Our regional hospital group treats people whose hand is weak after a stroke, and therapists now open and close those hands themselves. We invite offers for a powered hand rehabilitation exoskeleton: a left-hand brace that moves all five digits, with a forearm rest that it docks on.

1. Quantity: 150 sets a year under a four-year framework contract.
2. Price aim: 8,000 euros a set.
3. It fits small and medium adult hands, with 40 to 47 mm between a finger's knuckle and its middle joint.
4. Each digit is driven on its own. Knuckles and thumb bend 55 degrees, and the fingers' middle joints at least 55. A relaxed hand closes within 3 s.
5. Each knuckle gets 0.6 N m. A stiff finger that resists with 5 N at its outermost support is still moved. A blocked finger must not damage the drive.
6. The brace follows the wearer's own joints and does not drag the skin. Fingertips stay free to grasp objects.
7. Brace, rest and sensors weigh 1,300 g at most.
8. The rest stands within 400 x 200 mm of table and is at most 100 mm high without the brace. It carries a forearm of 30 N, with the thumb upward.
9. The brace comes off the rest without tools, yet stays on when the patient pulls up with 50 N.
10. Supply is 12 V and at most 18 W. A USB type B lead joins it to the clinic's computer, from which the patient is isolated to IEC 60601-1.
11. A movement starts on muscle signals from the patient's forearm. One push stops all drives.
12. Everything is wiped with disinfectant between patients.

The maker should be an established medical device firm with machining, sheet metal, casting, plastics and rubber moulding, 3D printing, heat treatment, surface finishing, sewing and electronics assembly, in house or at regular suppliers.

**Design reasoning**

**Loads**

1. **Stiff finger, straight.** The outer strap sits 16 mm beyond the middle joint, so on a 47.5 mm bone 5 N acts 63.5 mm from the knuckle. This sizes the drive.
2. **Blocked finger.** The full thrust then goes through the guides. This sizes rollers and steel.

**Following joints that cannot be reached**

3. **Arc guides over the back of the digit.** A hinge pin on the joint's axis would sit between neighbouring fingers and force them apart. A cable glove leaves the sides free, but needs tendons on the palm side to close the hand. I choose curved guides: a follower runs in two concentric slots of 28 and 21 mm radius, and nothing lies on the axis. At the middle joint the centre is 6 mm under the finger pad (9.7 - 1.2 - 2.5), some 5 mm above the real joint; at the knuckle it is 1 to 3 mm under the liner, some 9 mm above. That costs slip at the straps. Larger arcs would cure it, but need more stroke.

4. **Rollers, not sliding pins.** The two outer axles stand 13 degrees apart, so each carries 1 / (2 sin 6.5°) = 4.4 times the load along the arc. Plain pins at a friction of 0.15 would add 2 x 4.4 x 0.15 = 1.3 times that load and jam. Each of the nine followers gets three axles with two 4.5 mm cam followers each, 54 in all.

5. **Hardened guides.** With a finger blocked at its inner strap I estimate 150 N on a roller, and with a rigid middle joint about 200, still to be tested; the rollers are rated 730 N static, their studs 230. The rib between the tracks is 2.4 mm wide, with a section modulus of 2.4 mm³ including its lip. Over the second guide's 30 mm span it sees 200 x 30 / 8 / 2.4 = about 310 MPa. Aluminium 7075 lasts at about 160 MPa, hardened stainless 420 at about 600. Steel costs about 160 g over nine guides, and I accept that.

**Thrust within a 30 mm stroke**

6. **One catalogue actuator per digit.** It gives 31 N rated and 42 N peak over 30 mm. The price aim rules out a drive of our own at 750 a year. Its ball sits 37.7 mm from the knuckle's centre, and 55 degrees take 29.7 mm. At 42 mm they would take 33.8 mm, which the unit lacks. The lever arm is 16.2 mm open and 37.7 mm shut.

7. **A linkage for the middle joint.** A second actuator per finger would add 4 x 34 = 136 g before brackets. Instead a brass rod from the fixed guide turns a lever on the second guide, and a link pushes the second follower. The lever's arms are 20.5 and 15.2 mm, 155 degrees apart. The shortest finger's middle joint bends to 64.6 degrees. The thumb has no second stage.

**Fitting different hands**

8. **Stepped lengths, sliding straps.** Four holes in the second guide's tail set 40, 42.5, 45 or 47.5 mm, and the rod's eye screws out to match. Rails and actuator supports move forward in two 5 mm steps. The strap saddles slide 5 mm either way, except the fingers' outer ones: two round holes fix these fully forward, because further back a rigid middle joint would overload rollers and saddle.

**Carrying five mechanisms on the hand**

9. **One bent sheet.** The platform is 3 mm aluminium 5052 with three 7 degree bends for the hand's arch and one of 73 degrees for the thumb's wing. Milling it from solid would waste most of a thick block, against the price aim. A bent bracket carries it from the little-finger edge. A printed nylon liner lies against the hand.

10. **Dock.** Two studs 64 mm apart enter the rest. A sliding steel catch grips their necks on a 12 degree ramp, which pulls the foot down. A button on the palm edge releases it. The well beneath is closed, so it can be wiped out.

**Power, signals and the patient's safety**

11. **Few conductors.** Five actuators have 25 cores. A junction board under the platform shares the potentiometers' supply, which leaves 5 x 3 + 2 = 17 for one 4.2 mm harness and one round connector. The leads run between platform and liner.

12. **Limits.** The controller caps each motor at 0.19 A, which is 31 N. A latching switch cuts the motor supply. A bought medical isolator holds the USB socket. Two sensor pods and a reference electrode pick up muscle signals.

**Making**

- Guides: milled in annealed 420, then hardened. The tracks' floor corners have a 0.2 mm radius, which passes under the rollers' edges.
- Followers, levers, saddle blocks, clamp pieces: milled 7075. Forks are open-ended for the cutter.
- Pins, sleeves, rods, studs: turned brass or stainless 303. The linkages' pins and sleeves all fit a 3 mm bore.
- Platform, bracket, saddles: laser-cut and bent 5052. The platform's holes are drilled after bending.
- Liner, supports, clips, housings, dock insert: powder-printed PA12, free of tooling.
- Rest shell, tail cover, tray: moulded ABS. These are large, and 600 sets carry the moulds. Walls are about 2.8 mm, or 1.7 in the shell's sunk panels, and bosses have 1 degree of draft.
- Finger and strap pads: moulded silicone. Forearm pads: moulded EPDM.
- Bought: actuators, rollers, screws, connectors, isolator, tracker, switch, buckles, glides.

**Assembly and service**

1. On the bench, press the cups round each ball stud, slide the follower into its guide, then add axles and rollers.
2. Add second guide, lever, link, rod, saddles and pads. The fingers' outer saddles go on with their two screw holes toward the knuckle, and this is checked before the pads are glued: turned round, they would sit 10 mm back and overload the rollers.
3. Fit the junction board and the five mechanisms under the platform, then the four finger actuators.
4. Fit socket, harness and leads, then bracket and liner. The thumb's actuator comes last.
5. Screw the dock into the shell from above, add the tail cover, then close with the tray.
6. Dock the brace, hook on the clips and thread the straps.

An actuator comes off with its support's two screws, its ball stud's thread and its plug on the junction board; for a finger's plug the liner comes off first. The dock insert lifts out from above.

**Check against the brief**

The model that follows still lacks the larger arcs called for under skin drag, the closer guides called for under hand size, and the straps, rollers and screws called for under wiping. It can't be released without them, nor without the buyer's leave on mass.

- Quantity: met; no process here needs a larger run.
- Price: not costed. Catalogue actuators, the sheet platform and printed small housings serve it.
- Hand size: met in length, 40 to 47.5 mm in 2.5 mm steps. Missed in breadth: the guides stand 300 x sin 5° = 26 mm apart at the knuckles, so the outer two are 3 x 26 = 78 mm apart, more than the whole breadth of a small hand, about 72 mm. They must stand about 20 mm apart, with less fan and narrower saddles and straps.
- Motion: met in nominal sizes, each digit by its own drive, 55 degrees at knuckles and thumb, 64.6 or more at middle joints. The stroke has only 30 - 29.7 = 0.3 mm to spare, so its tolerances have to be worked out.
- Closing time: to be tested with a relaxed hand; 29.7 / 13 = 2.3 s holds at the catalogue's no-load speed and with the present arcs.
- 0.6 N m: missed in the first 4 degrees. Fully open it is 31 x 16.2 = 0.50 N m; shut it is 1.17. The larger arcs called for under skin drag cure this too: their centre lies 9 mm lower, which makes the open lever arm 16.2 + 9 = about 25 mm, and 600 / 25 = 24 N will do.
- 5 N at the outer strap: to be tested. It needs at most (5 x 63.5 + 5 x 16 x 1.8) / 16.2 = 28.5 of 31 N, where 1.8 is the highest ratio of the joints' speeds. That leaves little for friction; at a lever arm of 25 mm it needs about 18.5 N.
- Blocked finger: to be tested. A rigid middle joint is the worst case. With the outer saddle 10 mm further back, its strap only 6 mm beyond the joint, it would put an estimated 350 N on a roller, whose stud is allowed 230, and overload the strap's saddle. Along the arc the rollers carry the link's push and 0.61 of the strap's force, so at the fixed 16 mm their load is (1 / 21 + 0.61 / 16) / (1 / 21 + 0.61 / 6) = 0.57 times as high, about 200 N, and the saddle's is 6 / 16 = 0.38 times. This costs the fingers' outer saddles their adjustment. On the larger arcs, whose lever arm is 37.7 + 9 = 47 mm when shut, 31 N would bring about 200 x 47 / 37.7 = 250 N, over the stud's 230. The motors' cap must then drop to 24 N, for about 190 N on a roller, and roller loads must be tested again.
- Skin drag: missed. Centres some 9 mm off at the knuckle and 5 mm at the middle joint give about 8 mm of slip at the inner strap and up to 14 mm at the outer; pads and skin must take it up. To end this, the arcs' radii must grow by about 9 mm at the knuckle and 5 mm at the middle joint, with a longer and faster actuator: with the ball at 37.7 + 9 = 46.7 mm, 55 degrees take about 39 mm, and 39 / 13 = 3.0 s leaves nothing for load. Whether the catalogue has one, whether the longer guides clear each other on a 40 mm bone, and the added mass have to be worked out.
- Fingertips free: to be tested on short little fingers; the outer strap ends 22 mm beyond the middle joint, and its pad 29 mm.
- Mass: missed, about 1,490 g (actuators 170, digit mechanisms 428, rest 565, all else 330). Aluminium guides would not reach 1,300 g either. Question to the buyer: may the limit leave out the rest, which stands on the table? All else is about 925 g, before the larger arcs and actuators.
- Rest: met, 339 x 162 mm with its strain relief, and 82 mm high over the dock's peg. The 30 N forearm load is to be tested.
- Release without tools: met. The 50 N pull is to be tested: the ramp pushes the catch back with 50 x tan 12° = 11 N, and friction must help the spring. If it slips, the ramp must be flatter; 8 degrees would leave 7 N.
- Supply: met, 12 x 5 x 0.19 + 12 x 0.1 = 12.6 W. A faster actuator may draw up to (18 - 1.2) / 12 / 5 = 0.28 A.
- USB type B lead: met by the isolator's receptacle. Isolation: to be tested on the whole set; the module is rated for it.
- Muscle start: to be tested on patients. One-push stop: met.
- Wiping: missed by the fabric straps, which soak disinfectant up; they need coated bands and closures that can be wiped. The rollers' bearing steel and the blackened steel screws rust and must become stainless. Other parts: to be tested. The linkages are open and need care.
- Without power the screw holds 22 N, so a stiff straight finger can slowly close. This stays open: the larger arcs cut its 28.5 N to 18.5, but a faster actuator may hold less than 22, and must hold that load or get a brake.

design.py (build123d, millimetres) builds the pieces and their assembly, and ends with product, the parts list, where each made piece names the folder of its shop programs. Its other words: bodies: what moves as one, the first standing still; joins: how the copies of a body hold; joints: a tree, each at 0 in the pose drawn; stops: copies that meet at the end of a range; loops: pins that close a linkage; springs: their two ends; cables: drawn only; order: each copy with the way it comes from, and how far; show: about six seconds of the product at work; beside: lies by the product; carries: the load of its use; yearly: how many are made in a year; spec: the ratings, loads, sizes and flows of such a product; drives: what moves each axis; tools: tool points with their payload. Part 1 of 3:

FILE: design.py
"""Hand rehabilitation exoskeleton: a left brace with five driven digits, docked thumb upward on its forearm rest."""

import math
from functools import cache

from build123d import *


# ---------------------------------------------------------------- sizes
# A digit is laid out about its knuckle: X forward, Y away from the back of the hand, Z across.
MCP_RANGE, PIP_RANGE = 55, 65
POSE = (42, 41, 42, 51, 42)  # flexion of little, ring, middle and index finger and thumb
DIGITS = ("little", "ring", "middle", "index", "thumb")
LENGTHS = (40, 42.5, 45, 47.5)  # knuckle to middle joint: a finger's four settings
PHALANX = [LENGTHS[n] for n in (0, 1, 2, 1)]  # as set for little, ring, middle and index finger
LIFT = 5  # how far an open finger rises from the platform
SURFACE = 14  # the platform's outer face
PIVOT = (-114, 31.5)  # the actuator's rear eye
BALL_R, BALL_AT, BALL_D, NECK_D, BALL_OUT = 37.7, 147, 5, 2.4, 6.5  # the rod's ball on the follower: radius and angle of the open digit
HEAD_R, CUP_BORE, CUP_FLANGE, CUP_GAP, NECK_SLOT, NECK_FLOOR, BALL_ENTRY, ENTRY_AT = 4.25, 6, 1.5, 1.4, 2.8, 2.8, 5.3, 130
STUD_THREAD, COLLAR_AF, COLLAR_T = 6, 6, 1.5  # the ball stud's M3 end and its spanner flats

GUIDE_W, GAP, GAP_END, FOLLOWER_W, FORK = 14, 8.5, 32, 8.3, 4.2
OUTER_R, BACK_R = 28, 32.1  # the outer slot, and the back of a cheek
INNER_R, THROAT_R = 21, 16.7
CHIN_R, MCP_CHIN, THUMB_CHIN, PIP_CHIN = 2, 75, 70, 55  # the front end of each guide's throat; a finger's first one ends clear of the second guide's tail
TRACK_W, TRACK_DEEP, SLOT_W = 4.6, 2.3, 3.8  # the rollers run in the tracks, their side plates pass through the slots
TRACK_CORNER, ROLLER_EDGE = 0.2, 0.15  # the radius at the foot of a track's walls passes under the roller's broken edge
ROLLER_D, ROLLER_W, ROLLER_PLATE, ROLLER_STUD = 4.5, 2.5, (3.6, 0.7), 4  # a needle cam follower with an M2 stud
BORE, AXLE_D, AXLE_PITCH = 3, 2.96, 13  # axles and sleeves slip into a reamed 3 H7, and are clamped from both ends
MCP_START, PIP_START, OVERRUN = 145, 134, (1.5, 3)  # the rear axle of the open digit, and the slots' spare angle behind and ahead
THUMB_SWEEP, NOSE_SPARE, PIP_NOSE = 70, 5, 53  # a first guide's nose lies so many degrees ahead of the sweep, the second guide's at this angle
PEAK, PEAK_R = (10, 34), 2.7  # the first guide's peak carries the coupling rod
RELIEF_X, RELIEF_Y, RELIEF_W = (-4, 2), 33, 12  # the gap widens behind the peak, and takes the cups' flanges of a shut digit
PIP_RELIEF_X, PIP_RELIEF_Y = (-10, 8), 31.5  # the second guide's gap widens likewise between its two pivots, to save weight
POINTER_R, POINTER_W, THUMB_POINTER, PIP_POINTER = 15, 3.6, 98, 90  # a tooth in the throat points at the wearer's joint
MCP_POINTER = 103  # on a finger it stands further back, clear of the second guide's tail
LEVER_AT, NOSE_AT = (-18, 31.5), (16, 31)  # from the middle joint
RAIL_Y, RAIL_END, THUMB_RAIL_END, RAIL_FLOOR = 7, -67, -65, 10.5
LENGTH_STEP, LENGTH_STEPS = 5, 2  # rail and rear support move forward together, hole by hole, to suit a longer hand
RAIL_SCREWS, SCREW_FIT, NUT_W, NUT_T = (-42, -52), 3.1, 6.8, 3
HOLLOW_DEEP, HOLLOW_TO, HOLLOW_W, THUMB_HOLLOW_W = 2.6, -17, 11, 9.4  # the rails are channels, open below
RAIL_HOLES = range(RAIL_SCREWS[1] - LENGTH_STEPS * LENGTH_STEP, RAIL_SCREWS[0] + 1, LENGTH_STEP)
TEETH_X, TEETH_Z, TOOTH_D = (-52, -37), 8.5, 5
TOOTH_H, ENGAGE_T = 3.9, 2
NOTCHES = range(TEETH_X[0] - LENGTH_STEPS * LENGTH_STEP, TEETH_X[1] + 1, LENGTH_STEP)  # recesses in the thumb's rail
THUMB_SHIFTS = (0, -4.5)  # the thumb's two sideways places on the wing
FLOOR_Y, FLOOR_TOP, TAIL_END, TAIL_TOP, INDEX_X = 9.7, 11.5, -44, 14.9, 8  # the second guide's tail slides on the first follower's tongue
TONGUE_SCREWS, FLOOR_SLOT, FLOOR_STEP = (5, 11), 2.2, (4.4, 0.6)  # two screws clamp it, their heads sunk in a stepped slot
INDEX_Y, INDEX_D, INDEX_L = 13.2, 1.6, 8  # a set screw in the tongue stands in one of the tail's holes
WRIST_PIN, THUMB_TILT = (5.6, 13.9), 33  # the outer saddle's block hangs on this screw, square under the follower's foot
CLAMP_HEAD = 4.48  # that screw is countersunk (ISO 10642 M2), so that it passes the guide's throat
BLOCK_DROP, BLOCK_TOP, BLOCK_W, BLOCK_NOSE, BLOCK_FORK = 3.7, 2.2, 4.1, 11, 20
HOOK, HOOK_HOLLOW, SHORT_HOLLOW = (-8, 6, 17.6), (-6.5, 9.5, -7.5), (-5.6, 9.8, -7)  # circles of a follower's neck; the second follower's is shorter
GROOVE, GROOVE_W, GROOVE_DEEP = ((-9.5, 20.3), (-5, 20.2), (-0.5, 18.3)), 2.2, 0.6

# Coupling of the two finger joints: the middle joint turns 0.9 to 1.8 times as fast as the knuckle,
# the rod stays over 20 degrees off the lever, and the link over 35 degrees off the radius of its track
ROD_D, ROD_TUBE, ROD_THREAD, EYE_D, EYE_L, EYE_STEM, HALF_TURN = 3, 20.3, 10, 5, 5.2, 10.5, 0.2  # the front eye screws out of the rod to suit a longer finger
EYE_RUN_OUT, COLLAR_W = 1.2, (GAP - EYE_D - 0.2) / 2
LEVER_OUT = 20.5
LEVER_R, LEVER_WEB, EYE_FORK = 2.5, (-5, 2.4), EYE_D + 0.2
LEVER_CHAMFER = 0.5  # leads the inner arm in between the first guide's cheeks as a short finger opens
LEVER_IN, LEVER_BEND, LINK_L, LINK_W, LINK_R = 15.2, 155, 17, 4, 2.4  # inner arm and link
LINK_KNEE, LINK_HOLLOW = (10, -3, 1.8), (9.6, 3.1, -4)  # the link passes under the rear axle to the inner one
LINK_FORK_AT, LINK_FORK_DEEP, PIN_GRIP = 195, 2.8, (3.02, 1.8)
SPACER_D, SPACER_WAIST = 4.5, (3.6, 2.5)

# Strap saddles. Each is clamped through a slot, and is set 5 either way along its bone; only a finger's outer one is fixed, by two round holes. On the fingers both sit forward:
# the inner strap's middle is 24.5 to 32 beyond the knuckle, past the web, and the outer one's 16 beyond the middle joint, past the crease
SADDLE_L, SADDLE_W, SADDLE_T, SADDLE_R, SADDLE_SKIRT, SADDLE_RAKE = 22, 17, 1.2, 1.2, 4.4, 3
SADDLE_SCREWS, SADDLE_SLIDE, SADDLE_SLOT, LOW_HEAD = (-2.5, 2.5), 5, 2.3, (4, 0.5)
INNER_SEAT, OUTER_SEAT = -20.5, 5.5  # between a saddle's screws: from the middle joint, and from the block's cross screw
STRAP_W, STRAP_T, STRAP_Y, STRAP_ARCH = 12, 1, -4.5, 2.2  # the strap rises from the saddle's slots over the back of its pad
PAD_L, PAD_W, PAD_H, PAD_CROWN, PAD_R = 25, 17.6, 7.2, 2.5, 8.5  # the hollow lies close under the saddle, and brings the joints up toward the arcs' centres
PAD_STUDS, STUD_D = ((8.5, 3.7), (-8.5, -3.7)), 1.6

# Actuator, an L12 of 30 mm stroke, from its rear eye; a digit's 55 degrees take 29.7 mm of it
EYE_BORE, EYE_W, CASE_FROM, CASE_TO, CASE_W, TUBE_TO, TUBE_W, RAM_D, RAM_L = 4.25, 8, 4.5, 41, 15, 75.5, 12, 9, 35
TUBE_CAP = 1.5
SUPPORT_W, SUPPORT_SCREWS, SUPPORT_FLOOR, HINGE_PIN_D, HINGE_PIN_HOLE = 13.5, (-12, -22), 3, 4.2, 6
SUPPORT_HOLES = range(SUPPORT_SCREWS[1], SUPPORT_SCREWS[0] + LENGTH_STEPS * LENGTH_STEP + 1, LENGTH_STEP)

# Platform, in the flat: the fingers fan out from the origin, the little finger along X
PLATE_T, FAN, ROLL, ARCH_R = 3, 5, 7, 60
KNUCKLES, FRONT_EDGE = (296, 302, 305, 302), -33  # from the origin; the edge from a knuckle
WING_FROM, WING_HEADING, WING_BEND, WING_R = (146, -11.5), -22, 73, 11  # the bend to the thumb's wing
THUMB_AT, THUMB_HEADING, WING_EDGE = (21, -26), -14, 16
POSTS, POST_D, POST_L, POST_SPIGOT = ((-96, 0), (-72, 2)), 10, 6, 6
WHEEL_D, WHEEL_T, WHEEL_LOBES, WHEEL_Y, WHEEL_Z = 18, 3, 8, -2, 8.5
LOBE_NOTCH = 3.6
HUB_D, HUB_L = 7, 1.2  # lengthens a wheel's thread
PLUG_ANGLE, PLUG_HEIGHT, SOCKET_X = 25, 24, 88
HOUSING_SCREWS, HARNESS_HOLE = ((76, 64), (104, 60)), (101, 18, 8)  # along and round that bend
HOUSING_ROWS = ((SOCKET_X, PLUG_HEIGHT, 12), (94, PLUG_HEIGHT - 0.2, 12), (100, 22.3, 11.8), (106, 18.3, 10.8), (111, 13.7, 8.8), (114, 10.5, 6))  # along the bend, height and radius
HOUSING_FLOOR, SOCKET_NUT = 3, 15
HOUSING_SEAM = (SOCKET_X + 2, 0.5, 0.35)  # along the bend, width and depth
WING_RECESS, SIGHT_HOLES, SIGHT_D = ((-55.5, -33.5), (-16.5, 12), 0.5), ((-47, 7), (-42, 7)), 3.6  # under the thumb's screws; the holes show its rail's setting
RAIL_RECESS = (7, 0.8)  # width and depth: it keeps a finger's rail screws clear of the open actuator
FRONT_WINDOW, STRUT_W = (-67, -57), 12  # a strut under the little finger's actuator ties the rails' bar to the bracket's seat

# Junction board under the platform, beside that bend
JUNCTION_AT, JUNCTION_L, JUNCTION_W, JUNCTION_HOLES = (54, 8), 50, 25, ((-8, 3), (13, 3))
STANDOFF, STANDOFF_HOLE, STANDOFF_LUG, LUG_BLEND = (4.2, 6), 4.15, 6, 1.5  # each is clinched into a lug of this radius
LEAD_SOCKET, HARNESS_SOCKET, PLUG_OUT = (8, 5.5, 3.5), (22, 4.3, 3), 2  # width, depth and height
LEAD_SOCKETS = [*[(x, -JUNCTION_W / 2, 180) for x in (-17, -7, 3, 13)], (-JUNCTION_L / 2, 3, 90)]  # each mouth, and its turn from +Y
HARNESS_AT = (JUNCTION_L / 2 - 1, 0, -90)

# Side bracket and dock, from the middle of the bracket's foot
DOCK_AT, DOCK_YAW, DOCK_PITCH = (74, 11, 71.5), 10, 3.5  # the brace stands off the long axis to relax the wrist
FOOT_L, FOOT_EDGE, LEG_W, LEG_BEND_AT, LEG_BEND, LEG_R = 82, -14, 30, 14, 79, 3
LITTLE_AT, LITTLE_HEADING, APEX = 50.5, 2, 211
LEG_ROWS, LEG_COLUMN, BOSS_D, BOSS_RECESS = (47.5, 35.5, 23.5), 8, 8, (6.2, 1)
STUD_PITCH, DOCK_STUD_D, STUD_NECK = 64, 8, 4.5
HORN_Y, HORN_NECK, HORN_HEAD, HORN_OUT = -20.5, 4, (8, 2.6), 3.2  # each strap's clip hangs on a horn of the foot
CLIP_POCKET = (-13, 8, 9.5, 7.5)  # from the horn: outer and inner end, half width and depth
INSERT_DEEP, CATCH_T, CATCH_Z, CATCH_HOLE, CATCH_OFFSET, CATCH_TRAVEL = 9, 1.5, -8.75, 9.4, 2.3, 2.6  # a sliding catch under the insert
BUTTON_Y, BUTTON_SCREW = -35, 7
CATCH_WINDOW = (44, 9)
INSERT_SCREWS, INSERT_HEAD = [(side * 15.3, y) for side in (1, -1) for y in (-25, 11)], (6, 2.6)  # from above: the insert lifts out, and the well is wiped dry
STUD_POCKET, HEAD_POCKET, INSERT_PILOT, POCKET_WALL = (9, 5.8), (8, 2.4), (2.15, 7.6), 2  # across and deep; all are blind, so a spill stays in the well
LINER_DENT, STUD_SHOULDER, STUD_RELIEF, STUD_NECK_TOP = 3.2, -0.8, 0.4, CATCH_Z + CATCH_T + 0.6
STUD_RAMP, STUD_CONE, STUD_LAND, STUD_TIP, STUD_KEY = 12, 25, -9.6, 2.1, (2.5, 3)  # the catch wedges over the ramp and pulls the foot down
STUD_HOLE, CATCH_PLAY = 8.2, 0.05
SPRING_D, SPRING_L, SPRING_WIRE, STEM = 4, 11, 0.45, (21, 7)
PEG_AT, PEG_D = (4, -4), 9  # keys the left brace to its insert

# Wrist and palm straps: bars and bows in each strap's own plane
BAND_W, PALM_W, LOOP_W = 15, 12, 13
BAR_D, SEAM_L = 3, 15
CLIP_T, CLIP_BAR, CLIP_L, CLIP_RIM, CLIP_EYE = 3, 4, 15, 3, (2.8, 5, 4.5)  # the eye's two radii and their distance
CLIP_SEATS = (0.6, 0.5)  # from the middle of a horn down to the middle of the eye's narrow end
BUCKLE_TOP, BUCKLE_L, BUCKLE_AT = (37, 92), 13, -75
RING_W = 19.5
WRIST_ARC, WRIST_KEEPERS, WRIST_TAIL = (-2, 47, -43), (6, -18), -26
PALM_WEB, PALM_ARC, PALM_KEEPER = (21, -18, 14), (-7, -78, -42), -16
GUARD_T, KEEPER_L, KEEPER_TOP = 2.4, 7, 2.1  # the soft pads, and the lugs that keep them on their straps
PALM_SLOT, PALM_RING = (-37.5, -25), (9, -10)

# The liner's outer face, section by section from the wrist: points (y, z) from the little-finger edge round the back to the thumb.
# Toward the knuckles it rises to just under the rails
LINER_T, LINER_SEAM = 2.4, 0.5
LINER_ROWS = (
    (-56, ((-12, 17), (-3, 15), (7, 19), (12, 32), (14, 47), (12, 62), (6, 73), (-2, 77), (-7, 78), (-12, 78))),
    (-34, ((-15, 15.5), (-4, 14), (7, 18), (13, 32), (15.5, 52), (14, 71), (6, 84), (-7, 87), (-21, 87), (-33, 85))),
    (-12, ((-15, 15.5), (-4, 14), (7, 18), (13, 33), (16, 56), (15, 78), (6, 92), (-10, 95.5), (-28, 95.5), (-42, 93))),
    (10, ((-15, 15.5), (-4, 14), (7, 18), (14, 34), (17.5, 60), (16, 85), (6, 100), (-12, 105), (-33, 106), (-49, 102))),
    (32, ((-14, 15), (-4, 14), (7.5, 18), (16, 35), (19, 63), (17.5, 92), (8, 107), (-13, 116), (-34, 123), (-50, 121))),
    (54, ((-8, 13.5), (0, 13), (9, 18), (17, 36), (19.5, 66), (18.5, 97), (10, 113), (-13, 124), (-34, 136), (-50, 138))),
    (76, ((-2, 11), (4, 12), (11, 19), (18, 37), (21, 68), (19.5, 101), (10, 118), (-13, 130), (-34, 142), (-50, 146))))

# Forearm rest: height, rear end, front end and half width of its outlines
REST_ROWS = ((7, -168, 168, 81), (16, -166.8, 167, 79.3), (25, -163.8, 164.5, 76.5), (34, -157, 160.5, 73), (43, -144, 155.5, 69),
             (51, -127, 150, 65), (58, -108, 144, 61.3), (63.5, -88, 138.5, 57.5), (67.3, -66, 132.5, 53.5), (69, -44, 126, 49))
TRAY_ROWS = ((1, -158, 161, 74), (3.2, -164.5, 166, 79), (7, -168, 168, 81))
SEAM_Z, DECK_Z, WALL, FULLNESS, TAIL_X, TAIL_Z = 7, 69, 2.8, 2.45, -82, 14.5
TROUGH_R, TROUGH_Z, TROUGH_SLOPE, TROUGH_END, PAD_T = 75, 38.5, 10.5, 24, 4
PAD_EDGE, RINGS_AT, RINGS, RING_GROOVE = 2, 40, (9, 15, 21), (1.4, 0.5)  # the pads' rounded edge, and the rings in the front one
FOREARM_PADS = (((1, -42, 5), (107, -42, 5), (107, 42, 5), (1, 42, 5)), ((-60, -23, 10), (-11, -41, 9), (-11, 41, 9), (-60, 23, 10)))
SHELL_SCREWS = [(x, side * y, z) for x, y, z in ((-74, 20, 31.5), (10, 48, 57.5), (134, 18, 53)) for side in (1, -1)]
TAIL_SCREWS = [(-128, side * 24, 22.5) for side in (1, -1)]
PILOT_DEEP, PILLAR_TOP, WELL_TAPER, SEAT_T = 8.2, 2.2, 4.5, 2.8
INLET_AT, INLET_W, INLET_PLAY = (166, 0, 13.8), 14, 0.3  # the isolator's nose stands in a notch of the shell's rim
USB_BODY, USB_MOUTH, USB_TONGUE = (12, 11, 16.3), (8.45, 7.78, 9.2), (5.6, 3.2, 8.4)  # USB 2.0 series B receptacle: width, height and depth
USB_SHELL, USB_GRIP, USB_BEVEL = (8, 7.26, 8.9), (11.5, 10.5, 2.9), 1.5  # series B plug: its shell and how far that goes in, its moulding and how far that stands off
GLIDES = ((-105, 42), (-105, -42), (110, 44), (110, -44))
BOARD_AT, BOARD_L, BOARD_W, BOARD_T, BOARD_HOLES = (-5, 0, 12), 124, 84, 1.6, (56, 36)
TRACKER_AT, TRACKER_SCREW, LENS_Z = (100, 0, 3.5), 15, 2.4
ISOLATOR_X, ISOLATOR, ISOLATOR_EARS, ISOLATOR_PORT = 139, (44, 18, 13), ((15, 13), (-15, -13)), -17  # it keeps the computer from the patient's electrodes
SWITCH_AT, SWITCH_TURN, SWITCH_HOLE, SWITCH_WALL = (-101.3, -61.6, 31.9), (61.5, 0, -17), 12.3, 3
BADGE = ((62, 19.5, 7), (125, 20.5, 7), (88, 62, 7))

# Muscle sensors and the reference strap
POD_L, POD_W, POD_H, POD_SEAM, SNAP_PITCH, POD_BOARD_T = 37, 19, 8.5, 2.5, 18, 1
POD_FLOOR, POD_BOARD = 1.5, (31, 13)
ELBOW_R, ELBOW_W, ELBOW_STRAIGHT = 36, 20, 20  # elastic webbing, set to 270 round; its ladder lock takes it from 200 to 340 unstretched
ELBOW_SEAM, ELBOW_TAIL = 75, -150  # how far round the sewn end and the free tail lie on it
HOLDER_L, HOLDER_T, BUCKLE_RIM = 18, 5, 3.2  # the reference electrode's holder pinches the band, and is pushed along it by hand
MARKER = (6, 57, 34)  # the sleeve on the brace's cable: across, from the socket, and long


# ---------------------------------------------------------------- drawing aids
def polar(r, angle, about=(0, 0)):
    return (about[0] + r * math.cos(math.radians(angle)), about[1] + r * math.sin(math.radians(angle)))


def slope(angle):
    return math.tan(math.radians(angle))


def bearing(a, b):
    return math.degrees(math.atan2(b[1] - a[1], b[0] - a[0]))


def turned(point, angle):
    return polar(math.hypot(*point[:2]), bearing((0, 0), point) + angle) + tuple(point[2:])


def meet(a, ra, b, rb, side):
    """Where two circles cross, to the left (1) or right (-1) of the line from a to b."""
    d = math.dist(a, b)
    return polar(ra, bearing(a, b) + side * math.degrees(math.acos((d * d + ra * ra - rb * rb) / (2 * d * ra))), a)


def runs(circles, closed=True):
    """The straight runs (start, end, heading) of a belt round circles (x, y, r); it turns left on a positive r."""
    out = []
    for a, b in zip(circles, [*circles[1:], *circles[:closed]]):
        way = bearing(a, b) - math.degrees(math.asin((b[2] - a[2]) / math.dist(a[:2], b[:2])))
        out.append((polar(a[2], way - 90, a), polar(b[2], way - 90, b), way))
    return out


def wrap(r, way_in, way_out):
    """The angle through which a belt lies on a circle."""
    return (way_out - way_in) % 360 if r > 0 else -((way_in - way_out) % 360)


def belt_edges(circles, closed=True):
    lines, edges = runs(circles, closed), []
    for k, (start, end, way) in enumerate(lines):
        if circles[k][2] and (closed or k):
            before = lines[k - 1]
            middle = polar(circles[k][2], before[2] + wrap(circles[k][2], before[2], way) / 2 - 90, circles[k])
            edges.append(Edge.make_three_point_arc(before[1], middle, start))
        edges.append(Edge.make_line(start, end))
    return edges


def belt(*circles):
    """The face inside a belt that runs anticlockwise round circles."""
    return Face(Wire(belt_edges(circles)))


def corners(points, closed=True):
    """The circles that round a polygon's corners (x, y, radius)."""
    out = []
    for k, p in enumerate(points):
        if len(p) < 3 or not closed and k in (0, len(points) - 1):
            out.append((*p[:2], 0))
            continue
        way = bearing(points[k - 1], p)
        turn = (bearing(p, points[(k + 1) % len(points)]) - way + 180) % 360 - 180
        out.append((*polar(p[2] / math.cos(math.radians(turn / 2)), way + turn / 2 + math.copysign(90, turn), p), math.copysign(p[2], turn)))
    return out


def rounded(*points):
    """A polygon with rounded corners."""
    area = sum(a[0] * b[1] - a[1] * b[0] for a, b in zip(points, points[1:] + points[:1]))
    return belt(*corners(points if area > 0 else points[::-1]))


def ribbon(circles, thick):
    """The section of a strap whose middle runs along an open belt."""
    lines, sides = runs(circles, False), []
    for side in (thick / 2, -thick / 2):
        first, last = polar(side, lines[0][2] - 90, circles[0]), polar(side, lines[-1][2] - 90, circles[-1])
        sides.append((belt_edges([(*first, 0), *[(x, y, r + side) for x, y, r in circles[1:-1]], (*last, 0)], False), first, last))
    (right, a, b), (left, c, d) = sides
    face = Face(Wire([*right, Edge.make_line(b, d), *left, Edge.make_line(c, a)]))
    return face if face.normal_at().Z > 0 else -face


def arc_slot(r, start, end, width):
    """A curved slot about the origin."""
    w, mid = width / 2, (start + end) / 2
    arc = Edge.make_three_point_arc
    return Face(Wire([arc(polar(r + w, end), polar(r + w, mid), polar(r + w, start)), arc(polar(r + w, start), polar(w, start + 90, polar(r, start)), polar(r - w, start)),
                      arc(polar(r - w, start), polar(r - w, mid), polar(r - w, end)), arc(polar(r - w, end), polar(w, end - 90, polar(r, end)), polar(r + w, end))]))


def k_factor(r, t):
    return 0.38 if r <= t else 0.43 if r <= 3 * t else 0.5


def allowance(crease, t):
    return math.radians(abs(crease[2])) * (crease[3] + k_factor(crease[3], t) * t)


def fold(crease, t, share=1.0):
    """How a crease (point, heading, angle, inner radius) moves the sheet on its right; a positive angle folds up."""
    at, heading, angle, r = crease
    line, width, axis = Pos(*at) * Rot(0, 0, heading), allowance(crease, t), t + r if angle > 0 else -r
    return line * Pos(0, width / 2, axis) * Rot(-angle * share, 0, 0) * Pos(0, width * (share - 0.5), -axis) * line.inverse()


def folded(flat, t, creases):
    """A blank bent along creases, each of which lies beyond the one before."""
    place, rest, solids = Location(), flat, []
    for crease in creases:
        line, width = Pos(*crease[0]) * Rot(0, 0, crease[1]), allowance(crease, t)
        half = lambda side: line * Pos(0, side * (width / 2 + 500)) * Face.make_rect(1000, 1000)
        solids += [place * Solid.extrude(f, (0, 0, t)) for f in rest.cut(line * Pos(0, width / 2 - 500) * Face.make_rect(1000, 1000)).faces()]
        shares, sections, spans = [k / 4 for k in range(5)], [], []
        for share in shares:
            y = width * (0.5 - share)
            cuts = (line.inverse() * flat).intersect(Edge.make_line((-500, y), (500, y))).edges()
            spans.append(sorted(sorted(v.X for v in e.vertices()) for e in cuts))
            sections.append([place * fold(crease, t, share) * line * Wire.make_polygon([(a, y, 0), (b, y, 0), (b, y, t), (a, y, t)]) for a, b in spans[-1]])
        axis = Axis((0, width / 2, t + crease[3] if crease[2] > 0 else -crease[3]), (-math.copysign(1, crease[2]), 0, 0)).located(place * line)
        for wires, ends in zip(zip(*sections), zip(*spans)):
            square = all(math.dist(e, ends[0]) < 1e-6 for e in ends)
            solids.append(Solid.revolve(Face(wires[0]), abs(crease[2]), axis) if square else Solid.make_loft(wires))
        rest, place = Compound(rest.intersect(half(-1)).faces()), place * fold(crease, t)
    solids += [place * Solid.extrude(f, (0, 0, t)) for f in rest.faces()]
    return solids[0].fuse(*solids[1:], tol=1e-4)


def drill(places, d, length, start=0.0):
    """Holes down the -Z of each place, in the part that is being built."""
    with Locations(*[p * Pos(0, 0, start) for p in places]):
        Cylinder(d / 2, length, align=(Align.CENTER, Align.CENTER, Align.MAX), mode=Mode.SUBTRACT)


def spun(*profile):
    """A turned piece: its half section (radius, height) about Z."""
    with BuildPart() as piece:
        with BuildSketch(Plane.XZ):
            add(rounded(*profile))
        revolve(axis=Axis.Z)
    return piece.part


def tube(d, bore, length, edge=0.2):
    """A bush about its middle, with lead-in chamfers."""
    r, h = d / 2, length / 2
    return spun((bore / 2, -h), (r - edge, -h), (r, edge - h), (r, h - edge), (r - edge, h), (bore / 2, h))


ON, UNDER = (Align.CENTER, Align.CENTER, Align.MIN), (Align.CENTER, Align.CENTER, Align.MAX)
UPRIGHT = Rot(-90, 0, 0)  # turns Z into a digit's Y
UP, FLIP = (0, 0, 1), Rot(180, 0, 0)

# ---------------------------------------------------------------- frames
DOCK = Pos(*DOCK_AT) * Rot(0, 0, DOCK_YAW) * Rot(0, -DOCK_PITCH, 0)
LEG_CREASE = ((0, LEG_BEND_AT), 180, LEG_BEND, LEG_R)
LEG = fold(LEG_CREASE, PLATE_T)
LEG_TO_FLAT = Pos(0, LITTLE_AT) * Rot(180, 0, 0) * Rot(0, 0, LITTLE_HEADING) * Pos(-APEX, 0)
PLATFORM = DOCK * LEG * LEG_TO_FLAT
WING_LINE = Pos(*turned(WING_FROM, -3 * FAN)) * Rot(0, 0, WING_HEADING)
CREASES = [((0, 0), -FAN * (k + 0.5), -ROLL, ARCH_R) for k in range(3)] + [(turned(WING_FROM, -3 * FAN), WING_HEADING, -WING_BEND, WING_R)]
FACETS = [Location()]
for crease in CREASES:
    FACETS.append(FACETS[-1] * fold(crease, PLATE_T))
THUMB_FLAT = WING_LINE * Pos(*THUMB_AT) * Rot(0, 0, THUMB_HEADING) * Pos(-PIVOT[0], 0)
KNUCKLE_FLAT = [Rot(0, 0, -FAN * k) * Pos(KNUCKLES[k], 0) for k in range(4)] + [THUMB_FLAT]
SEATS = [FACETS[k] * KNUCKLE_FLAT[k] * Pos(0, 0, PLATE_T - SURFACE) * Rot(90, 0, 0) for k in range(5)]  # the digits on the platform
FRAMES = [PLATFORM * seat for seat in SEATS]
JUNCTION = FACETS[3] * WING_LINE * Pos(JUNCTION_AT[0], allowance(CREASES[3], PLATE_T) / 2 + JUNCTION_AT[1], PLATE_T - STANDOFF[1]) * FLIP
THUMB_ON_DOCK = DOCK.inverse() * FRAMES[4]
WRIST_BAND = DOCK * Pos(-24.5, 0, 0) * Rot(0, 0, -9) * Rot(0, -13, 0) * Location(Plane((0, 0, 0), x_dir=(0, -1, 0), z_dir=(-1, 0, 0)))
PALM_BAND = FRAMES[4] * Pos(*PALM_RING, PALM_SLOT[1]) * Rot(0, 0, -38) * Rot(0, -90, 0)


def corner(along, angle, radius):
    """A place on the bend between index finger and thumb wing, Z pointing outward."""
    return FACETS[3] * WING_LINE * Pos(along, allowance(CREASES[3], PLATE_T) / 2, -WING_R) * Rot(angle, 0, 0) * Pos(0, 0, radius)


def axles(start):
    return [polar(OUTER_R, start), polar(OUTER_R, start - AXLE_PITCH), polar(INNER_R, start - AXLE_PITCH / 2)]


def actuator_length(flexion):
    return math.dist(PIVOT, polar(BALL_R, BALL_AT - flexion))


def peak(flexion, phalanx):
    """The first guide's peak, seen from the middle joint."""
    x, y = turned(PEAK, flexion - LIFT)
    return x - phalanx, y


def rod_length(phalanx):
    """The rod is set, to half a turn of its eye, so that an open finger is straight."""
    inner = meet(LEVER_AT, LEVER_IN, axles(PIP_START)[2], LINK_L, -1)
    return HALF_TURN * round(math.dist(peak(0, phalanx), polar(LEVER_OUT, bearing(LEVER_AT, inner) - LEVER_BEND, LEVER_AT)) / HALF_TURN)


def coupling(flexion, phalanx):
    """The rod's two eyes, the lever's inner end and the driven axle, seen from the middle joint, and that joint's flexion."""
    a = peak(flexion, phalanx)
    b = meet(a, rod_length(phalanx), LEVER_AT, LEVER_OUT, 1)
    c = polar(LEVER_IN, bearing(LEVER_AT, b) + LEVER_BEND, LEVER_AT)
    d = meet((0, 0), INNER_R, c, LINK_L, -1)
    return a, b, c, d, PIP_START - AXLE_PITCH / 2 - bearing((0, 0), d)


def horn(band):
    """Where a strap's plane meets the foot's horn, in the dock's frame; X points outward."""
    plane = Plane(DOCK.inverse() * band)
    return Pos(plane.intersect(Axis((0, HORN_Y, PLATE_T / 2), (1, 0, 0)))) * Rot(0, 0, bearing((0, 0), tuple(plane.x_dir)))


HORNS = [horn(WRIST_BAND), horn(PALM_BAND)]


# ---------------------------------------------------------------- guides and followers
def track_ends(start, sweep):
    """Radius, first and last angle of a guide's two slots."""
    inner, (behind, ahead) = start - AXLE_PITCH / 2, OVERRUN
    return (OUTER_R, start + behind, start - sweep - ahead), (INNER_R, inner + behind, inner + AXLE_PITCH - sweep - ahead)


def track(r, first, last):
    """The room of a roller's track in the near cheek, rounded at its floor."""
    with BuildPart() as room:
        extrude(Pos(0, 0, GUIDE_W / 2 - TRACK_DEEP) * arc_slot(r, first, last, TRACK_W), TRACK_DEEP, dir=(0, 0, 1))
        fillet(room.edges().group_by(Axis.Z)[0], TRACK_CORNER)
    return room.part


def cut_tracks(start, sweep):
    """Two concentric slots through both cheeks, stepped outside for the rollers."""
    for r, first, last in track_ends(start, sweep):
        extrude(arc_slot(r, first, last, SLOT_W), GUIDE_W, both=True, mode=Mode.SUBTRACT)
        room = track(r, first, last)
        add([room, room.mirror(Plane.XY)], mode=Mode.SUBTRACT)


def cut_relief(ends, floor):
    """Widens the gap between the cheeks from above."""
    with BuildSketch(Plane.XZ.offset(-floor), mode=Mode.PRIVATE) as plan:
        with Locations((sum(ends) / 2, 0)):
            SlotCenterToCenter(ends[1] - ends[0], RELIEF_W)
    extrude(plan.sketch, 10, dir=(0, 1, 0), mode=Mode.SUBTRACT)


def chin(angle):
    return *polar(THROAT_R + CHIN_R + 0.1, angle), CHIN_R


def pointer(angle):
    return rounded((*polar(POINTER_R - 0.3, angle), 0.3), *[polar(POINTER_W / 2, angle + side, polar(THROAT_R + 0.4, angle)) for side in (90, -90)])


def first_guide(rail_end, sweep, peak_hole, hollow, tooth, chin_at):
    """The fixed guide of a digit: two cheeks on a rail."""
    top = SURFACE - PLATE_T
    with BuildPart() as guide:
        with BuildSketch():
            add(belt((rail_end, RAIL_Y, 0), (-16, RAIL_Y + 0.8, 0.8), (0, 0, -THROAT_R), chin(chin_at), (*polar(OUTER_R, MCP_START - sweep - NOSE_SPARE), 3.8),
                     (*PEAK, PEAK_R), (0, 0, BACK_R), (-32.7, top + 1.6, -1.6), (rail_end, top, 0)))
            add(pointer(tooth))
            with Locations(PEAK):
                Circle(peak_hole / 2, mode=Mode.SUBTRACT)
        extrude(amount=GUIDE_W / 2, both=True)
        cut_tracks(MCP_START, sweep)
        with BuildSketch(Plane.XZ.offset(-RAIL_FLOOR)):
            SlotCenterToCenter(2 * GAP_END, GAP)
        extrude(amount=-40, mode=Mode.SUBTRACT)
        cut_relief(RELIEF_X, RELIEF_Y)
        with BuildSketch(Plane.XZ.offset(-RAIL_Y)):
            with Locations((HOLLOW_TO, 0)):
                RectangleRounded(HOLLOW_TO - rail_end - 1, hollow, 3, align=(Align.MAX, Align.CENTER))
        extrude(amount=-HOLLOW_DEEP, mode=Mode.SUBTRACT)
    return guide.part


@cache
def make_knuckle_guide():
    with BuildPart() as guide:
        add(first_guide(RAIL_END, MCP_RANGE + AXLE_PITCH, BORE, HOLLOW_W, MCP_POINTER, MCP_CHIN))
        drill([Pos(x, SURFACE) * UPRIGHT for x in RAIL_HOLES], SCREW_FIT, 10)
        fillet(guide.edges().filter_by(Axis.Y).group_by(Axis.X)[0], 4)
    return guide.part


@cache
def make_thumb_guide():
    with BuildPart() as guide:
        add(first_guide(THUMB_RAIL_END, THUMB_SWEEP, 2.2, THUMB_HOLLOW_W, THUMB_POINTER, THUMB_CHIN))
        drill([Pos(x, SURFACE, z) * UPRIGHT for x in NOTCHES for z in (TEETH_Z, -TEETH_Z)], TOOTH_D + 0.2, 10)
    return guide.part


@cache
def make_middle_guide():
    with BuildPart() as guide:
        with BuildSketch():
            add(belt((TAIL_END + 1, FLOOR_Y + 1, 1), (-14.3, FLOOR_Y + 0.8, 0.8), (0, 0, -THROAT_R), chin(PIP_CHIN), (*polar(OUTER_R, PIP_NOSE), 3.8), (*NOSE_AT, 2.8),
                     (*LEVER_AT, 2.8), (-30.8, TAIL_TOP + 3.5, -3.5), (INDEX_X - LENGTHS[-1], INDEX_Y, TAIL_TOP - INDEX_Y)))
            add(pointer(PIP_POINTER))
            with Locations(LEVER_AT):
                Circle(BORE / 2, mode=Mode.SUBTRACT)
            with Locations(NOSE_AT):
                Circle(1.1, mode=Mode.SUBTRACT)
            with Locations(*[(INDEX_X - length, INDEX_Y) for length in LENGTHS]):
                Circle(INDEX_D / 2 + 0.05, mode=Mode.SUBTRACT)
        extrude(amount=GUIDE_W / 2, both=True)
        cut_tracks(PIP_START, PIP_RANGE + AXLE_PITCH)
        with Locations((0, FLOOR_TOP)):
            Box(90, 40, GAP, align=(Align.CENTER, Align.MIN, Align.CENTER), mode=Mode.SUBTRACT)
        cut_relief(PIP_RELIEF_X, PIP_RELIEF_Y)
        for width, deep in ((FLOOR_SLOT, FLOOR_TOP - FLOOR_Y), FLOOR_STEP):
            with BuildSketch(Plane.XZ.offset(-FLOOR_Y)):
                SlotCenterPoint((TAIL_END, 0), (TONGUE_SCREWS[1] - LENGTHS[0], 0), width)
            extrude(amount=-deep, mode=Mode.SUBTRACT)
        drill([Pos(INNER_SEAT + x, FLOOR_TOP) * UPRIGHT for x in SADDLE_SCREWS], 2, 3)
    return guide.part


def follower(start, end, ball):
    """A curved carriage on three axles; end: the circles of its front."""
    rear, front, inner = axles(start)
    head = (*polar(BALL_R, BALL_AT), HEAD_R) if ball else (*front, 3)
    with BuildPart() as body:
        with BuildSketch():
            add(belt(*end, HOOK, *[(-18, 43.6, -20)] * ball, head, (*rear, 3), (*inner, 2.6), HOOK_HOLLOW if ball else SHORT_HOLLOW))
            with Locations(rear, front, inner):
                Circle(BORE / 2, mode=Mode.SUBTRACT)
        extrude(amount=FOLLOWER_W / 2, both=True)
        for z in (FOLLOWER_W / 2 - GROOVE_DEEP, -FOLLOWER_W / 2):
            with BuildSketch(Plane.XY.offset(z)):
                SlotArc(Edge.make_three_point_arc(*GROOVE), GROOVE_W)
            extrude(amount=GROOVE_DEEP, dir=(0, 0, 1), mode=Mode.SUBTRACT)
        if ball:  # the ball drops in through the round mouth, and its neck swings in the slot
            centre = Pos(*polar(BALL_R, BALL_AT))
            drill([centre], CUP_BORE, 20, 10)
            drill([centre * Rot(0, 0, ENTRY_AT) * Rot(0, 90, 0)], BALL_ENTRY, 6, 6)
            with Locations(centre * Rot(0, 0, ENTRY_AT) * Pos(-NECK_FLOOR, 0)):
                Box(10, 8, NECK_SLOT, align=(Align.MIN, Align.MIN, Align.CENTER), mode=Mode.SUBTRACT)
    return body.part


def saddle_foot(tilt):
    """The circles of a follower's front: an eye with a flat foot, which keeps the saddle from rocking."""
    heels = [turned((x, 0.65 - BLOCK_DROP), tilt) for x in (-3.4, 3.4)]
    return [*[(WRIST_PIN[0] + x, WRIST_PIN[1] + y, 0.6) for x, y in heels], (*WRIST_PIN, 3.2)]


def fork_root(tilt):
    return polar(BLOCK_TOP + 0.05, 90 + tilt, WRIST_PIN)


def cut_saddle_fork(tilt):
    """A fork for the saddle block, open below; the block's top bears on its root, and the cross screw takes up its play."""
    with Locations(Pos(*fork_root(tilt)) * Rot(0, 0, tilt)):
        Box(BLOCK_FORK, 10, FORK, align=(Align.CENTER, Align.MAX, Align.CENTER), mode=Mode.SUBTRACT)
    drill([Pos(*WRIST_PIN)], 2.2, 5, 5)
    drill([Pos(*WRIST_PIN)], 2, 5)
    with Locations((*WRIST_PIN, FOLLOWER_W / 2)):
        Cone(0, CLAMP_HEAD / 2, CLAMP_HEAD / 2, align=UNDER, mode=Mode.SUBTRACT)


@cache
def make_knuckle_follower():
    tongue = [(3.5, FLOOR_TOP + 1, 1), (14.9, FLOOR_TOP + 1.3, 1.3), (11.6, FLOOR_TOP + 7.1, -4)]
    with BuildPart() as body:
        add(follower(MCP_START, [turned(c, LIFT) for c in tongue], True))
        drill([Rot(0, 0, LIFT) * Pos(x, 20) * UPRIGHT for x in TONGUE_SCREWS], 2, 10)
        drill([Pos(*turned((INDEX_X, INDEX_Y), LIFT), FOLLOWER_W)], INDEX_D, 2 * FOLLOWER_W)
    return body.part


@cache
def make_thumb_follower():
    with BuildPart() as body:
        add(follower(MCP_START, saddle_foot(THUMB_TILT), True))
        cut_saddle_fork(THUMB_TILT)
    return body.part


@cache
def make_middle_follower():
    with BuildPart() as body:
        add(follower(PIP_START, saddle_foot(0), False))
        cut_saddle_fork(0)
        with Locations(Pos(*axles(PIP_START)[2]) * Rot(0, 0, LINK_FORK_AT) * Pos(-LINK_FORK_DEEP, 0)):  # fork for the link
            Box(14, 24, FORK, align=(Align.MIN, Align.CENTER, Align.CENTER), mode=Mode.SUBTRACT)
    return body.part

@cache
def make_lever():
    inner = polar(LEVER_IN, LEVER_BEND)
    with BuildPart() as lever:
        with BuildSketch():
            add(belt((LEVER_OUT, 0, LEVER_R), (*polar(LEVER_R + 10.2, LEVER_BEND / 2), -10), (*inner, LINK_R), (0, 0, LEVER_R)))
            with Locations((LEVER_OUT, 0), inner, (0, 0)):
                Circle(BORE / 2, mode=Mode.SUBTRACT)
        extrude(amount=FOLLOWER_W / 2, both=True)
        chamfer([edge for side in lever.faces().filter_by(Axis.Z) for edge in side.outer_wire().edges()], LEVER_CHAMFER)
        for middle, width in ((LEVER_WEB[0] - 13, FORK), (LEVER_WEB[1] + 13, EYE_FORK)):
            with Locations((middle, 0)):
                Box(26, 20, width, mode=Mode.SUBTRACT)
    return lever.part


@cache
def make_link():
    with BuildPart() as link:
        with BuildSketch():
            add(belt((0, 0, LINK_R), LINK_KNEE, (LINK_L, 0, LINK_R), LINK_HOLLOW))
            with Locations((0, 0), (LINK_L, 0)):
                Circle(BORE / 2, mode=Mode.SUBTRACT)
        extrude(amount=LINK_W / 2, both=True)
    return link.part


@cache
def make_link_pin():
    """It slips through lever and link; its thicker end is pressed flush into the near cheek."""
    r, h, grip = AXLE_D / 2, FOLLOWER_W / 2, PIN_GRIP[0] / 2
    return spun((0, -h), (r - 0.3, -h), (r, 0.3 - h), (r, h - PIN_GRIP[1] - 0.2), (grip, h - PIN_GRIP[1]), (grip, h), (0, h))


def rod_end(*shank):
    """A turned eye about its cross hole, with a shank along Z."""
    r, h = EYE_D / 2, EYE_L / 2
    with BuildPart() as end:
        add(spun((0, -h), (r - 0.8, -h), (r, 0.8 - h), (r, h - 0.8), (r - 0.8, h), *shank))
        drill([UPRIGHT], BORE, 2 * EYE_D, EYE_D)
    return end.part


@cache
def make_coupling_rod():
    r, floor = ROD_D / 2, ROD_TUBE - ROD_THREAD - 0.8
    return rod_end((r, EYE_L / 2), (r, ROD_TUBE - 0.2), (r - 0.2, ROD_TUBE), (1, ROD_TUBE), (1, floor), (0, floor))


@cache
def make_short_eye():
    tip = EYE_L / 2 + EYE_STEM
    return rod_end((1, EYE_L / 2), (1, tip - 0.3), (0.7, tip), (0, tip))


@cache
def make_rod_collar():
    return tube(EYE_D, BORE, COLLAR_W, 0.1)


@cache
def make_axle():
    """A little shorter than its hole, so that it is drawn tight; also the sleeve in the lever's outer end."""
    return tube(AXLE_D, 2, FOLLOWER_W - 0.1)


@cache
def make_pivot_sleeve():
    return tube(AXLE_D, 2, GUIDE_W)


@cache
def make_spacer():
    with BuildPart() as spacer:
        add(tube(SPACER_D, 2, GAP, 0.3))
        add(tube(2 * SPACER_D, *SPACER_WAIST), mode=Mode.SUBTRACT)
    return spacer.part


CUP_SEAT = BALL_D / 2 * math.sqrt(2) + 0.05  # apex of the 90 degree seat, from the ball's centre


@cache
def make_ball_cup():
    r, face = CUP_BORE / 2 + 0.015, FOLLOWER_W / 2
    top = face + CUP_FLANGE
    return spun((0, CUP_SEAT), (CUP_SEAT - CUP_GAP, CUP_GAP), (r - 0.3, CUP_GAP), (r, CUP_GAP + 0.3), (r, face), (HEAD_R, face), (HEAD_R, top - 0.3), (HEAD_R - 0.3, top), (0, top))


@cache
def make_ball_stud():
    """The ball is at the origin; an M3 end screws into the actuator's rod, with thread locker."""
    r, end = BALL_D / 2, BALL_OUT + STUD_THREAD
    with BuildPart() as stud:
        add(spun((0, 0), (NECK_D / 2, 0), (NECK_D / 2, BALL_OUT), (1.15, BALL_OUT), (1.15, BALL_OUT + 1), (1.5, BALL_OUT + 1), (1.5, end - 0.4), (1.1, end), (0, end)))
        with BuildSketch(Plane.XY.offset(BALL_OUT)):
            RegularPolygon(COLLAR_AF / 2, 6, major_radius=False)
        extrude(amount=-COLLAR_T)
        Sphere(r)
        split(bisect_by=Plane.XY.offset(0.15 - r))
    return stud.part


@cache
def make_hinge_pin():
    r, h = HINGE_PIN_D / 2, SUPPORT_W / 2
    return spun((0, -h - 0.8), (2.5, -h - 0.8), (2.75, -h - 0.55), (2.75, -h), (r, -h), (r, h - 0.3), (r - 0.3, h), (1, h), (1, h - HINGE_PIN_HOLE), (0, h - HINGE_PIN_HOLE))


@cache
def make_rear_support():
    """About the actuator's rear eye."""
    base = SURFACE - PIVOT[1]
    with BuildPart() as support:
        with BuildSketch():
            add(rounded((-27, base), (0.6, base), (0.6, -6), (4.4, -0.5, 3.5), (2.2, 4, 2), (-3.5, 7.2, 3), (-17.5, -10, 28), (-27, base + 2.4)))
            Circle(EYE_BORE / 2, mode=Mode.SUBTRACT)  # a 4.3 drill clears it after printing
        extrude(amount=SUPPORT_W / 2, both=True)
        with BuildSketch(Plane.XZ):
            with Locations((-7, 0)):
                SlotOverall(40, SUPPORT_W + 0.02)
        extrude(amount=30, both=True, mode=Mode.INTERSECT)
        extrude(rounded((-4.6, -5, 2), (8, -5), (8, 8), (-4.6, 8)), EYE_W / 2 + 0.2, both=True, mode=Mode.SUBTRACT)
        with BuildSketch(Plane.XZ.offset(-base - SUPPORT_FLOOR)):
            with Locations((sum(SUPPORT_SCREWS) / 2, 0)):
                SlotCenterToCenter(SUPPORT_SCREWS[0] - SUPPORT_SCREWS[1], 7)
        extrude(amount=-25, mode=Mode.SUBTRACT)
        drill([Pos(x, 0) * UPRIGHT for x in SUPPORT_SCREWS], SCREW_FIT + 0.1, 20)
    return support.part


@cache
def make_rail_nut():
    pitch = RAIL_SCREWS[0] - RAIL_SCREWS[1]
    with BuildPart() as nut:
        with BuildSketch():
            SlotCenterToCenter(pitch + 1, NUT_W)
            with GridLocations(pitch, 0, 2, 1):
                Circle(1.5, mode=Mode.SUBTRACT)
        extrude(amount=-NUT_T)
    return nut.part


@cache
def make_engagement_piece():
    """Four round teeth stand in the thumb rail's recesses and take the screws that clamp it."""
    grid = GridLocations(TEETH_X[1] - TEETH_X[0], 2 * TEETH_Z, 2, 2)
    with BuildPart() as piece:
        with BuildSketch():
            RectangleRounded(TEETH_X[1] - TEETH_X[0] + TOOTH_D + 0.6, 2 * TEETH_Z + TOOTH_D + 0.6, TOOTH_D / 2 + 0.3)
        extrude(amount=-ENGAGE_T)
        with Locations(*grid.local_locations):
            Cylinder(TOOTH_D / 2, TOOTH_H, align=ON)
            Cylinder(1.25, 20, mode=Mode.SUBTRACT)
    return piece.part


# ---------------------------------------------------------------- saddles, pads and straps
SADDLE_FLAT = SADDLE_W / 2 - SADDLE_T - SADDLE_R
SADDLE_ARC = allowance((0, 0, 90, SADDLE_R), SADDLE_T)
SADDLE_TRAVEL = SADDLE_SCREWS[1] - SADDLE_SCREWS[0] + 2 * SADDLE_SLIDE
ARCH = [(-6.3, 0, 2), (-2.9, STRAP_ARCH, 3), (2.9, STRAP_ARCH, 3), (6.3, 0, 2)]  # a strap's way between the two slots
PAD_HOLLOW = Pos(0, 0, -PAD_CROWN - PAD_R) * Rot(0, 90, 0)


def saddle_blank(fixed):
    root = SADDLE_FLAT + SADDLE_ARC
    half = [(SADDLE_L / 2, root + 0.3), (SADDLE_L / 2 - SADDLE_RAKE, root + SADDLE_SKIRT, 1.5)]
    side = half + [(-p[0], *p[1:]) for p in half[::-1]]
    with BuildSketch() as blank:
        add(rounded(*side, *[(-p[0], -p[1], *p[2:]) for p in side]))
        with GridLocations(0, 2 * (root - STRAP_Y - SADDLE_T - SADDLE_R), 1, 2):
            RectangleRounded(STRAP_W + 1.4, 1.5, 0.6, mode=Mode.SUBTRACT)
        if fixed:
            with Locations(*[(x - SADDLE_SLIDE, 0) for x in SADDLE_SCREWS]):
                Circle(SADDLE_SLOT / 2, mode=Mode.SUBTRACT)
        else:
            SlotCenterToCenter(SADDLE_TRAVEL, SADDLE_SLOT, mode=Mode.SUBTRACT)
        with Locations(*PAD_STUDS):
            Circle(STUD_D / 2, mode=Mode.SUBTRACT)
    return blank.sketch


SADDLE_CREASES = [((0, side * (SADDLE_FLAT + SADDLE_ARC / 2)), 90 + 90 * side, -90, SADDLE_R) for side in (1, -1)]


@cache
def make_saddle(fixed=False):
    """Its underside is at z = 0."""
    with BuildPart() as saddle:
        for side, crease in zip((Keep.BOTTOM, Keep.TOP), SADDLE_CREASES):
            add(folded(split(saddle_blank(fixed), Plane.XZ, keep=side, mode=Mode.PRIVATE), SADDLE_T, [crease]))
    return saddle.part


@cache
def make_outer_saddle():
    """A finger's outer one cannot slide back, where a rigid middle joint would overload the rollers."""
    return make_saddle(True)


@cache
def make_finger_pad():
    """A cradle between the saddle's skirts, with a full-width cushion at each end; z = 0 is the saddle's underside."""
    section = lambda w, r: Plane.YZ * rounded((-w, 0, r), (w, 0, r), (w, -PAD_H), (-w, -PAD_H))
    end, under = SADDLE_L / 2 + 0.2, STRAP_Y + SADDLE_T - STRAP_T / 2 - 0.15
    foot = end - (PAD_H - SADDLE_R) * SADDLE_RAKE / SADDLE_SKIRT
    with BuildPart() as pad:
        extrude(section(PAD_W / 2, SADDLE_R + SADDLE_T), PAD_L / 2, both=True)
        extrude(Plane.XZ * rounded((end, 0), (end, -SADDLE_R - 0.4), (foot, -PAD_H), (-foot, -PAD_H), (-end, -SADDLE_R - 0.4), (-end, 0)), PAD_W, both=True, mode=Mode.SUBTRACT)
        extrude(section(SADDLE_W / 2 - SADDLE_T - 0.1, SADDLE_R + 0.1), PAD_L / 2 - 0.5, both=True)
        with Locations(PAD_HOLLOW):
            Cylinder(PAD_R, 2 * PAD_L, mode=Mode.SUBTRACT)
        extrude(Pos(0, 0, under) * (Plane.YZ * rounded((-PAD_W, 0), *ARCH, (PAD_W, 0), (PAD_W, 10), (-PAD_W, 10))), STRAP_W / 2 + 0.5, both=True, mode=Mode.SUBTRACT)
        with BuildSketch():  # room for the screws' heads and their key
            SlotCenterToCenter(SADDLE_TRAVEL, LOW_HEAD[0] + 0.4)
        extrude(amount=-PAD_H, mode=Mode.SUBTRACT)
        with Locations(*PAD_STUDS):
            Cylinder(STUD_D / 2 - 0.05, SADDLE_T - 0.1, align=ON)  # they locate it for bonding
    return pad.part


@cache
def make_saddle_block():
    """A gusset on the saddle's back, about its cross screw."""
    with BuildPart() as block:
        with BuildSketch():
            add(rounded((-5.5, -BLOCK_DROP), (BLOCK_NOSE, -BLOCK_DROP), (BLOCK_NOSE, -1.8, 1), (3.2, BLOCK_TOP, 3), (-4.2, BLOCK_TOP, 1), (-5.5, -0.5, 1)))
            Circle(1.1, mode=Mode.SUBTRACT)
        extrude(amount=BLOCK_W / 2, both=True)
        drill([Pos(OUTER_SEAT + x, 3) * UPRIGHT for x in SADDLE_SCREWS], 2, 8)
    return block.part


def loop_path(depth, tail):
    """A hook-and-loop strap through the saddle and round the digit; its ends overlap all round the palm side, and the outer one is the tab."""
    w, r, lap = SADDLE_W / 2 + 1.4, 8.5, STRAP_T + 0.05
    return corners([(w - lap, -4), (w - lap, lap - depth, r - lap), (-w, lap - depth, r - lap), (-w, 0, 1.5), *ARCH, (w, 0, 1.5), (w, -depth, r), (-w - lap, -depth, r), (-w - lap, tail)], False)


def band(path, width):
    with BuildPart() as strap:
        extrude(ribbon(path, STRAP_T), width / 2, both=True)
    return strap.part


def eye_path(start, r, end):
    """A short webbing loop round a web of the wing and a bar, sewn where its ends overlap."""
    lap = STRAP_T + 0.05
    a, b, way = runs([(*start, r), (*end, BAR_WRAP)])[0]
    middle = polar(math.dist(a, b) / 2, way, a)
    return [(*polar(-3, way, middle), 0), (*end, BAR_WRAP), (*polar(lap / 2, way - 90, start), r + lap / 2), (*polar(lap, way - 90, polar(3, way, middle)), 0)]


BAR_WRAP, CLIP_WRAP, LAP = (BAR_D + STRAP_T) / 2 + 0.05, (CLIP_BAR + STRAP_T) / 2 + 0.05, STRAP_T + 0.05


def clip_place(k, frame, arc):
    """A clip hangs on its horn, in line with its strap; in the strap's plane."""
    neck = tuple((frame.inverse() * DOCK * HORNS[k]).position)[:2]
    way = runs([arc, (*neck, CLIP_WRAP)], False)[0][2]
    return Pos(*polar(CLIP_SEATS[k], way, neck)) * Rot(0, 0, way + 90)


def seam(bar, back, out):
    """An end that is folded back round a bar, and sewn down on its strap."""
    at = lambda along, off: polar(off + LAP - bar[2], out, polar(along, back, bar))
    return [(*at(6.5, 3), -3), (*at(SEAM_L, 0), 0)]


def run_out(arc, r, angle, way):
    """The free end of what follows a strap's bow at that radius."""
    return (*polar(1.5, angle + way, polar(r, angle, arc)), 0)


def wrist_path():
    """Sewn to its clip; the long tail from the ladder lock lies over the pad."""
    bar, over = (*tuple((CLIPS[0] * Pos(0, CLIP_L)).position)[:2], CLIP_WRAP), KEEPER_TOP + 0.9 - WRIST_ARC[2]
    way = runs([WRIST_ARC, bar], False)[0][2]
    return [run_out(WRIST_ARC, over, WRIST_TAIL, -90), (*WRIST_ARC[:2], over), (*BUCKLE_LOW, BAR_WRAP), WRIST_ARC, bar, *seam(bar, way + 180, way + 90)]


def palm_path():
    """Sewn to its ring; it is drawn through the clip, back over the lower keeper, and closes on itself by hook and loop."""
    top, bar, r = (RING_W / 2, 0, BAR_WRAP), (*tuple((CLIPS[1] * Pos(0, CLIP_L)).position)[:2], CLIP_WRAP), LAP - PALM_ARC[2]
    way = runs([top, PALM_WEB], False)[0][2]
    over, down = (*polar(r + KEEPER_TOP - 11.8, PALM_KEEPER, PALM_ARC), 12), (*polar(r + 3.03, PALM_KEEPER + 12, PALM_ARC), -3)
    return [*seam(top, way, way + 90)[::-1], top, PALM_WEB, PALM_ARC, bar, over, down, (*PALM_ARC[:2], r), run_out(PALM_ARC, r, 33, 90)]


def elbow_path():
    """Sewn round one bar of its ladder lock; it runs round the elbow and back over the other bar, where the tail is drawn tight."""
    (first, second), lap = [(0, side * ELBOW_STRAIGHT / 2) for side in (1, -1)], ELBOW_R + LAP
    sewn, drawn = [(ELBOW_R + BAR_WRAP, side * BUCKLE_L / 2, -BAR_WRAP) for side in (1, -1)]
    return [run_out(first, lap, ELBOW_SEAM, 90), (*first, -lap), sewn, (*first, ELBOW_R), (*second, ELBOW_R), drawn, (*second, -lap), run_out(second, lap, ELBOW_TAIL, -90)]


BUCKLE_LOW = polar(BUCKLE_L, BUCKLE_AT, BUCKLE_TOP)
FINGER_LOOP, THUMB_LOOP = loop_path(18.5, 6), loop_path(24.5, -6)  # 119 and 131 long: they lap by 40 round a digit 24 thick
CLIPS = [clip_place(0, WRIST_BAND, WRIST_ARC), clip_place(1, PALM_BAND, PALM_ARC)]
WRIST_PATH, PALM_PATH = wrist_path(), palm_path()
WRIST_EYE = eye_path(tuple((WRIST_BAND.inverse() * FRAMES[4] * Pos(-107, SURFACE - PLATE_T / 2, WING_EDGE - 1.5)).position)[:2], 3.4, BUCKLE_TOP)
PALM_EYE = eye_path((-33.8, SURFACE - PLATE_T / 2), 2.5, polar(RING_W / 2, 142, PALM_RING))
ELBOW_PATH = elbow_path()


@cache
def make_finger_strap():
    return band(FINGER_LOOP, STRAP_W)


@cache
def make_thumb_strap():
    return band(THUMB_LOOP, STRAP_W)


@cache
def make_wrist_strap():
    return band(WRIST_PATH, BAND_W)


@cache
def make_palm_strap():
    return band(PALM_PATH, PALM_W)


@cache
def make_wrist_loop():
    return band(WRIST_EYE, LOOP_W)


@cache
def make_palm_loop():
    return band(PALM_EYE, PALM_W)


@cache
def make_elbow_strap():
    return band(ELBOW_PATH, ELBOW_W)


def guard_path(path, arc, before, end):
    """The middle of a pad under a strap, from so far before its bow round to that angle."""
    _, start, way = runs(path[path.index(arc) - 1:], False)[0]
    under = (STRAP_T + GUARD_T) / 2
    return [(*polar(under, way - 90, polar(-before, way, start)), 0), (*arc[:2], arc[2] + under), run_out(arc, -arc[2] - under, end, -90)]


WRIST_GUARD, PALM_GUARD = guard_path(WRIST_PATH, WRIST_ARC, 17, -55), guard_path(PALM_PATH, PALM_ARC, 22, -42)
